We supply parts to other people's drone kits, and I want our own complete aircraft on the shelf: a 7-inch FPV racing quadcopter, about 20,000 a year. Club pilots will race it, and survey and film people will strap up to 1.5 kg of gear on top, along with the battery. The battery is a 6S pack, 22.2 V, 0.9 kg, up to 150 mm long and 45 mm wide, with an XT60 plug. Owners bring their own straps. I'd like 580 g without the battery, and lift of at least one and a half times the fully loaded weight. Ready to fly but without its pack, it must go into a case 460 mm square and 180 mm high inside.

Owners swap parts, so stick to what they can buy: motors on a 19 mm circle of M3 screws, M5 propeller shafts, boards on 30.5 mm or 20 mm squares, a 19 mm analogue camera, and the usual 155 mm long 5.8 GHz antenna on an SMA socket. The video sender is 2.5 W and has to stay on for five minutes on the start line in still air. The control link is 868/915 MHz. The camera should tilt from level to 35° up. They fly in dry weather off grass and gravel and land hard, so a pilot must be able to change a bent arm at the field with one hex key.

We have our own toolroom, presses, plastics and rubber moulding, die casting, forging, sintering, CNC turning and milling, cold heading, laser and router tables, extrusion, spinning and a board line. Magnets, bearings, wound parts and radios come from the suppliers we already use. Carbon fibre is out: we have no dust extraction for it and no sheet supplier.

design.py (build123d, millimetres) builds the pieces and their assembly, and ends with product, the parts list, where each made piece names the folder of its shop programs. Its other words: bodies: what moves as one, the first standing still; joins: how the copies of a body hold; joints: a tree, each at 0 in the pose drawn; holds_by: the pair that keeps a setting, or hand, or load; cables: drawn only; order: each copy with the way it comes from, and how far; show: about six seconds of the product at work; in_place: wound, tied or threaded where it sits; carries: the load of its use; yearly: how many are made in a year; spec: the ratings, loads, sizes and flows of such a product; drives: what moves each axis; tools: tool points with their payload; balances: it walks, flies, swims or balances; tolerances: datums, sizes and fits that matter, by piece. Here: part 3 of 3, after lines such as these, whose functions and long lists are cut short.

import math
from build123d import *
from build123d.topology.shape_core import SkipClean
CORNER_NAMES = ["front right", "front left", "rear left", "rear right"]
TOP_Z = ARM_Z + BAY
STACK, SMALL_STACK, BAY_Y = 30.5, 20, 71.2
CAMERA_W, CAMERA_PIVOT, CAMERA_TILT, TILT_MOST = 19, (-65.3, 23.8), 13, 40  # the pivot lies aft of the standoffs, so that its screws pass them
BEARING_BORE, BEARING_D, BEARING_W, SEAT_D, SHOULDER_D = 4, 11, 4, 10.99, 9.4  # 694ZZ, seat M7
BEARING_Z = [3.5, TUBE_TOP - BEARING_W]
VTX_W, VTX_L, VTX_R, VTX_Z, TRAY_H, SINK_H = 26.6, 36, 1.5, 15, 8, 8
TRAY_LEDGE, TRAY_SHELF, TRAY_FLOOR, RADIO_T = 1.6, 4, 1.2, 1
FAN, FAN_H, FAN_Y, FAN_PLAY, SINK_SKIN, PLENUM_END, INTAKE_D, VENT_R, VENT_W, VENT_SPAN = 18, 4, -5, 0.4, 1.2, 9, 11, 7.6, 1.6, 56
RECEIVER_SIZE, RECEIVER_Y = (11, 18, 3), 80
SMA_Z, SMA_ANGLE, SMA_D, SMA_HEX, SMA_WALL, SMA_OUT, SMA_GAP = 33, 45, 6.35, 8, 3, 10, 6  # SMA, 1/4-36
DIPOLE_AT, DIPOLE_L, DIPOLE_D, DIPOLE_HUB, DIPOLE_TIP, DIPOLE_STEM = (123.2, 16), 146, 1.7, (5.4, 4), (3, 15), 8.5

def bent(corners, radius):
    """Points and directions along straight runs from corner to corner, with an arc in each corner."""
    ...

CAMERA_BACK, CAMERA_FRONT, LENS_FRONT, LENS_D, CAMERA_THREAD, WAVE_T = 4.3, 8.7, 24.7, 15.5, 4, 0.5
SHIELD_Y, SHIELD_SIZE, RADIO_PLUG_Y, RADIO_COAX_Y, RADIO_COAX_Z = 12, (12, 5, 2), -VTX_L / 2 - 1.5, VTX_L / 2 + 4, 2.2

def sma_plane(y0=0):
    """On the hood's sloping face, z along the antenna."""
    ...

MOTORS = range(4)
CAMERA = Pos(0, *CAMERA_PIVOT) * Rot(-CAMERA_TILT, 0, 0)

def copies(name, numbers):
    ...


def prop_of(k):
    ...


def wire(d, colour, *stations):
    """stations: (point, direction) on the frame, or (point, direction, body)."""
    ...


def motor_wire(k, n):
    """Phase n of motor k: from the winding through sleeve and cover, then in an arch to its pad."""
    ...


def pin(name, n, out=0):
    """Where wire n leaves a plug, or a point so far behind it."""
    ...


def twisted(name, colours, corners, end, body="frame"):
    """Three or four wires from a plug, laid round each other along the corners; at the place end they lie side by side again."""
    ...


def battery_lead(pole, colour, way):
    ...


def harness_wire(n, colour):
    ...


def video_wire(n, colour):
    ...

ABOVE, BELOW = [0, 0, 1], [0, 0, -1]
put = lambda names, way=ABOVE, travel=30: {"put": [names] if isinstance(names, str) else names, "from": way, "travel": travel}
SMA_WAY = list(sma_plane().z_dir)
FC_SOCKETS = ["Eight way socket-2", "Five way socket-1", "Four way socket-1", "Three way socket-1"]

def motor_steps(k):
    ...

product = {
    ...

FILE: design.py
    # Rails
    #   Battery, 22.2 V (25.2 V full), 42 A in a laden hover and 136 A in bursts at the drives' rating: 6S pack, XT60, two 12 AWG leads to the speed controller; on through the harness, 1 A.
    #   Both boards clamp that rail at 32.5 V; the capacitor bears 35 V, converters and transmitter 36 V, the transistors 40 V.
    #   10 V 0.05 A for the gate drivers and 3.3 V 0.05 A for their processors: regulators on the speed controller.
    #   5 V 1.5 A: converter on the flight controller, for camera and receiver; 3.3 V 0.2 A from it for processor, sensors and display chip.
    # Loads
    #   Each motor: a bridge of six 1.2 milliohm transistors on the speed controller, three 18 AWG wires; its place is read from the back-EMF, and a stalled one is switched off. Speed is capped at 17,600 rpm. No brake, no encoder.
    #   Pack current: shunt and amplifier on the speed controller, 15 mV/A on the harness. The flight controller shows amps and charge used, and eases the throttle above 136 A, and back to 60 A before the plug overheats.
    #   Gyroscope, accelerometer, barometer: on the flight controller. Throttle lines: harness, four wires.
    #   Camera, three ways: 5 V, ground, video. Receiver, four ways: 5 V, ground, two serial wires. Transmitter, five ways: battery, ground, video and its ground, control; its module feeds the fan.
    #   Heat: the speed controller loses 8 W in a laden hover and 25 W in bursts, through its planes and fourteen wires into the air that passes the open frame; a temperature sensor on it eases the throttle.
    #   The transmitter loses 7.5 W, through the tray's boss and the pad into its case and fan.
    #   Stop: disarming or loss of the link ends the throttle signals; the XT60 isolates the aircraft.
    "cables": [
        *[motor_wire(k, n) for k in MOTORS for n in range(3)],
        battery_lead("plus", "red", -1), battery_lead("minus", "black", 1),
        *[harness_wire(n, colour) for n, colour in enumerate(["black", "red", "blue", "orange", "yellow", "green", "white", "black"])],
        *twisted("camera", ["red", "black", "yellow"], [pin("camera", 1, 5), (-15.5, -31, 28), (-15.5, -41, 25), (-10.5, -49, 21.5), (0, -52, 18.8), (CAMERA * Pos(0, CAMERA_BACK + 3, -3)).position],
                 CAMERA * Pos(0, CAMERA_BACK, -3), "camera"),
        *[video_wire(n, colour) for n, colour in enumerate(["red", "black", "yellow", "black", "white"])],
        # The receiver's lead and its antenna's each have a loop, so that the top plate lifts 30 mm with both in place
        *twisted("receiver", ["red", "black", "yellow", "green"], [pin("receiver", 1.5, 6), (-4.8, 43.5, 24.5), (-15, 45, 24.5), (-15, 47, 35.2), (0, 47, 35.2)],
                 Pos(0, RECEIVER_Y - RECEIVER_SIZE[1] / 2, TOP_Z - RECEIVER_SIZE[2] / 2)),
        *[wire(0.6, colour, ((x, BAY_Y + FAN_Y + FAN / 2, VTX_Z + TRAY_H + 3.5), (0, 1, -0.3)), ((x, BAY_Y + FAN_Y + FAN / 2 + 2.5, VTX_Z + TRAY_SHELF + RADIO_T), (0, 0, -1))) for x, colour in ((5, "red"), (6, "black"))],
        wire(1.8, "#8a6a48", ((0, BAY_Y + RADIO_COAX_Y, VTX_Z + TRAY_SHELF + RADIO_COAX_Z), (0, 1, 0)), ((0, 105, 21.3), (0, 1, 0.1)), (tuple(sma_plane().from_local_coords((0, 0, -SMA_WALL - 8))), SMA_WAY)),
        wire(1.1, "black", *bent([(2.5, RECEIVER_Y + RECEIVER_SIZE[1] / 2, TOP_Z - RECEIVER_SIZE[2] / 2), (2.5, 95, 35.5), (-11, 95, 34), (-11, 95, 26), (12, 94, 26), (12, 95, 18.5), (2.5, 96, 18.5),
                                  (2.5, 109.5, 18.5), (0, 113, DIPOLE_AT[1]), (0, DIPOLE_AT[0] - DIPOLE_STEM, DIPOLE_AT[1])], 3.5)),
    ],
    "order": [
        {"put": ["Lower plate-1"]}, put(copies("Arm", 4)),
        *[step for n, nuts in ((1, (1, 2, 5, 6)), (2, (3, 4, 7, 8))) for step in (
            {"group": f"clamp {n}", "steps": [{"put": [f"Clamp plate-{n}"]}, put(copies("Press nut", nuts))]}, put(f"@clamp {n}"))],
        put(copies("Arm screw, nylon patch", 8), BELOW), put(copies("Short standoff", 4)), put(copies("Root screw, nylon patch", 4), BELOW),
        *[step for k in MOTORS for step in motor_steps(k)],
        put(copies("Stack screw", 4), BELOW), put(copies("Stack nut", 4)),
        {"group": "speed controller", "steps": [{"put": ["Speed controller-1"]}, put("Eight way socket-1"), put("Eight way plug-1", [0, -1, 0], 3.5), put("Capacitor-1"), put(copies("Grommet", 4))]},
        put("Capacitor bed-1"), put("@speed controller"), put(copies("Stack spacer", 4)), put("Battery plug-1"), {"put": ["Lead tie-1"], "in_place": "tied"},
        {"group": "flight controller", "steps": [{"put": ["Flight controller-1"]}, put(FC_SOCKETS), put(copies("Grommet", range(5, 9)))]},
        put("@flight controller"), put(copies("Stack lock nut", 4)),
        put(["Eight way plug-2", "Three way plug-1"], [0, -1, 0], 3.5), put(["Five way plug-1", "Four way plug-1"], [0, 1, 0], 6),
        {"group": "camera", "steps": [{"put": ["Camera-1", "Camera lens-1"]}, *[put(f"Camera {name}-{n}", [side, 0, 0]) for n, side in ((1, -1), (2, 1)) for name in ("plate", "washer", "screw")]]},
        put("@camera"), put(copies("Long standoff", 4)), put(copies("Frame screw", 4), BELOW),
        {"group": "heat sink", "steps": [{"put": ["Transmitter heat sink-1"]}, put("Fan-1", BELOW)]},
        # Thermal paste lies between the module and the tray's boss, and on the rim between tray and heat sink
        {"group": "transmitter", "steps": [{"put": ["Transmitter tray-1"]}, put(["Transmitter module-1", *copies("Transmitter button", 3)]), put(copies("Module screw", 2)),
                                           put("Thermal pad-1"), put("@heat sink"), put(copies("Case screw", 4), BELOW)]},
        put(copies("Transmitter foam", 2)), put("@transmitter"),
        {"group": "cradle", "steps": [{"put": ["Transmitter cradle-1"]}, put(copies("Cradle insert", 4), BELOW)]}, put("@cradle"), put(copies("Frame screw", range(5, 9)), BELOW),
        put("Tail mount lower-1"), put("Control antenna-1", BELOW),
        {"group": "hood", "steps": [{"put": ["Tail mount upper-1"]}, put("SMA socket-1", [-v for v in SMA_WAY])]}, put("@hood"),
        {"group": "roof", "steps": [{"put": ["Top plate-1"]}, put("Receiver-1", BELOW), {"put": ["Receiver tape-1"], "in_place": "wound"}]},
        put("@roof"), put(copies("Frame screw", range(9, 13)) + copies("Sunk screw", 4)), put("Battery pad-1"),
        put(["Antenna plug-1", "Video antenna-1"], SMA_WAY), put([prop_of(k) for k in MOTORS]), put(copies("Prop nut", 4)),
    ],
    "show": [
        {"move": {"camera tilt": TILT_MOST - CAMERA_TILT}, "seconds": 1},
        {"move": {f"{name} propeller": 360 * (1 if k % 2 else -1) for k, name in enumerate(CORNER_NAMES)}, "seconds": 1.5},
        {"move": {f"{name} propeller": 2520 * (1 if k % 2 else -1) for k, name in enumerate(CORNER_NAMES)}, "seconds": 3, "steady": True},
        {"move": {"camera tilt": 0}, "seconds": 0.8},
    ],
    "tolerances": {"Motor base": {"features": [{"at": [SEAT_D / 2, 0, z + BEARING_W / 2], "size": [-0.008, 0.01], "ra": 0.8} for z in BEARING_Z]}},  # 11 M7
    "spec": {"grams": 580, "volts": 22.2, "mates": [["Motor base-1", "PCD 19"], ["Flight controller-1", "holes 30.5"], ["Motor shaft-1", "M5"]],
             "loads": [{"on": "Motor base-1", "newtons": 22, "way": ABOVE}]},  # one rotor's full thrust
}
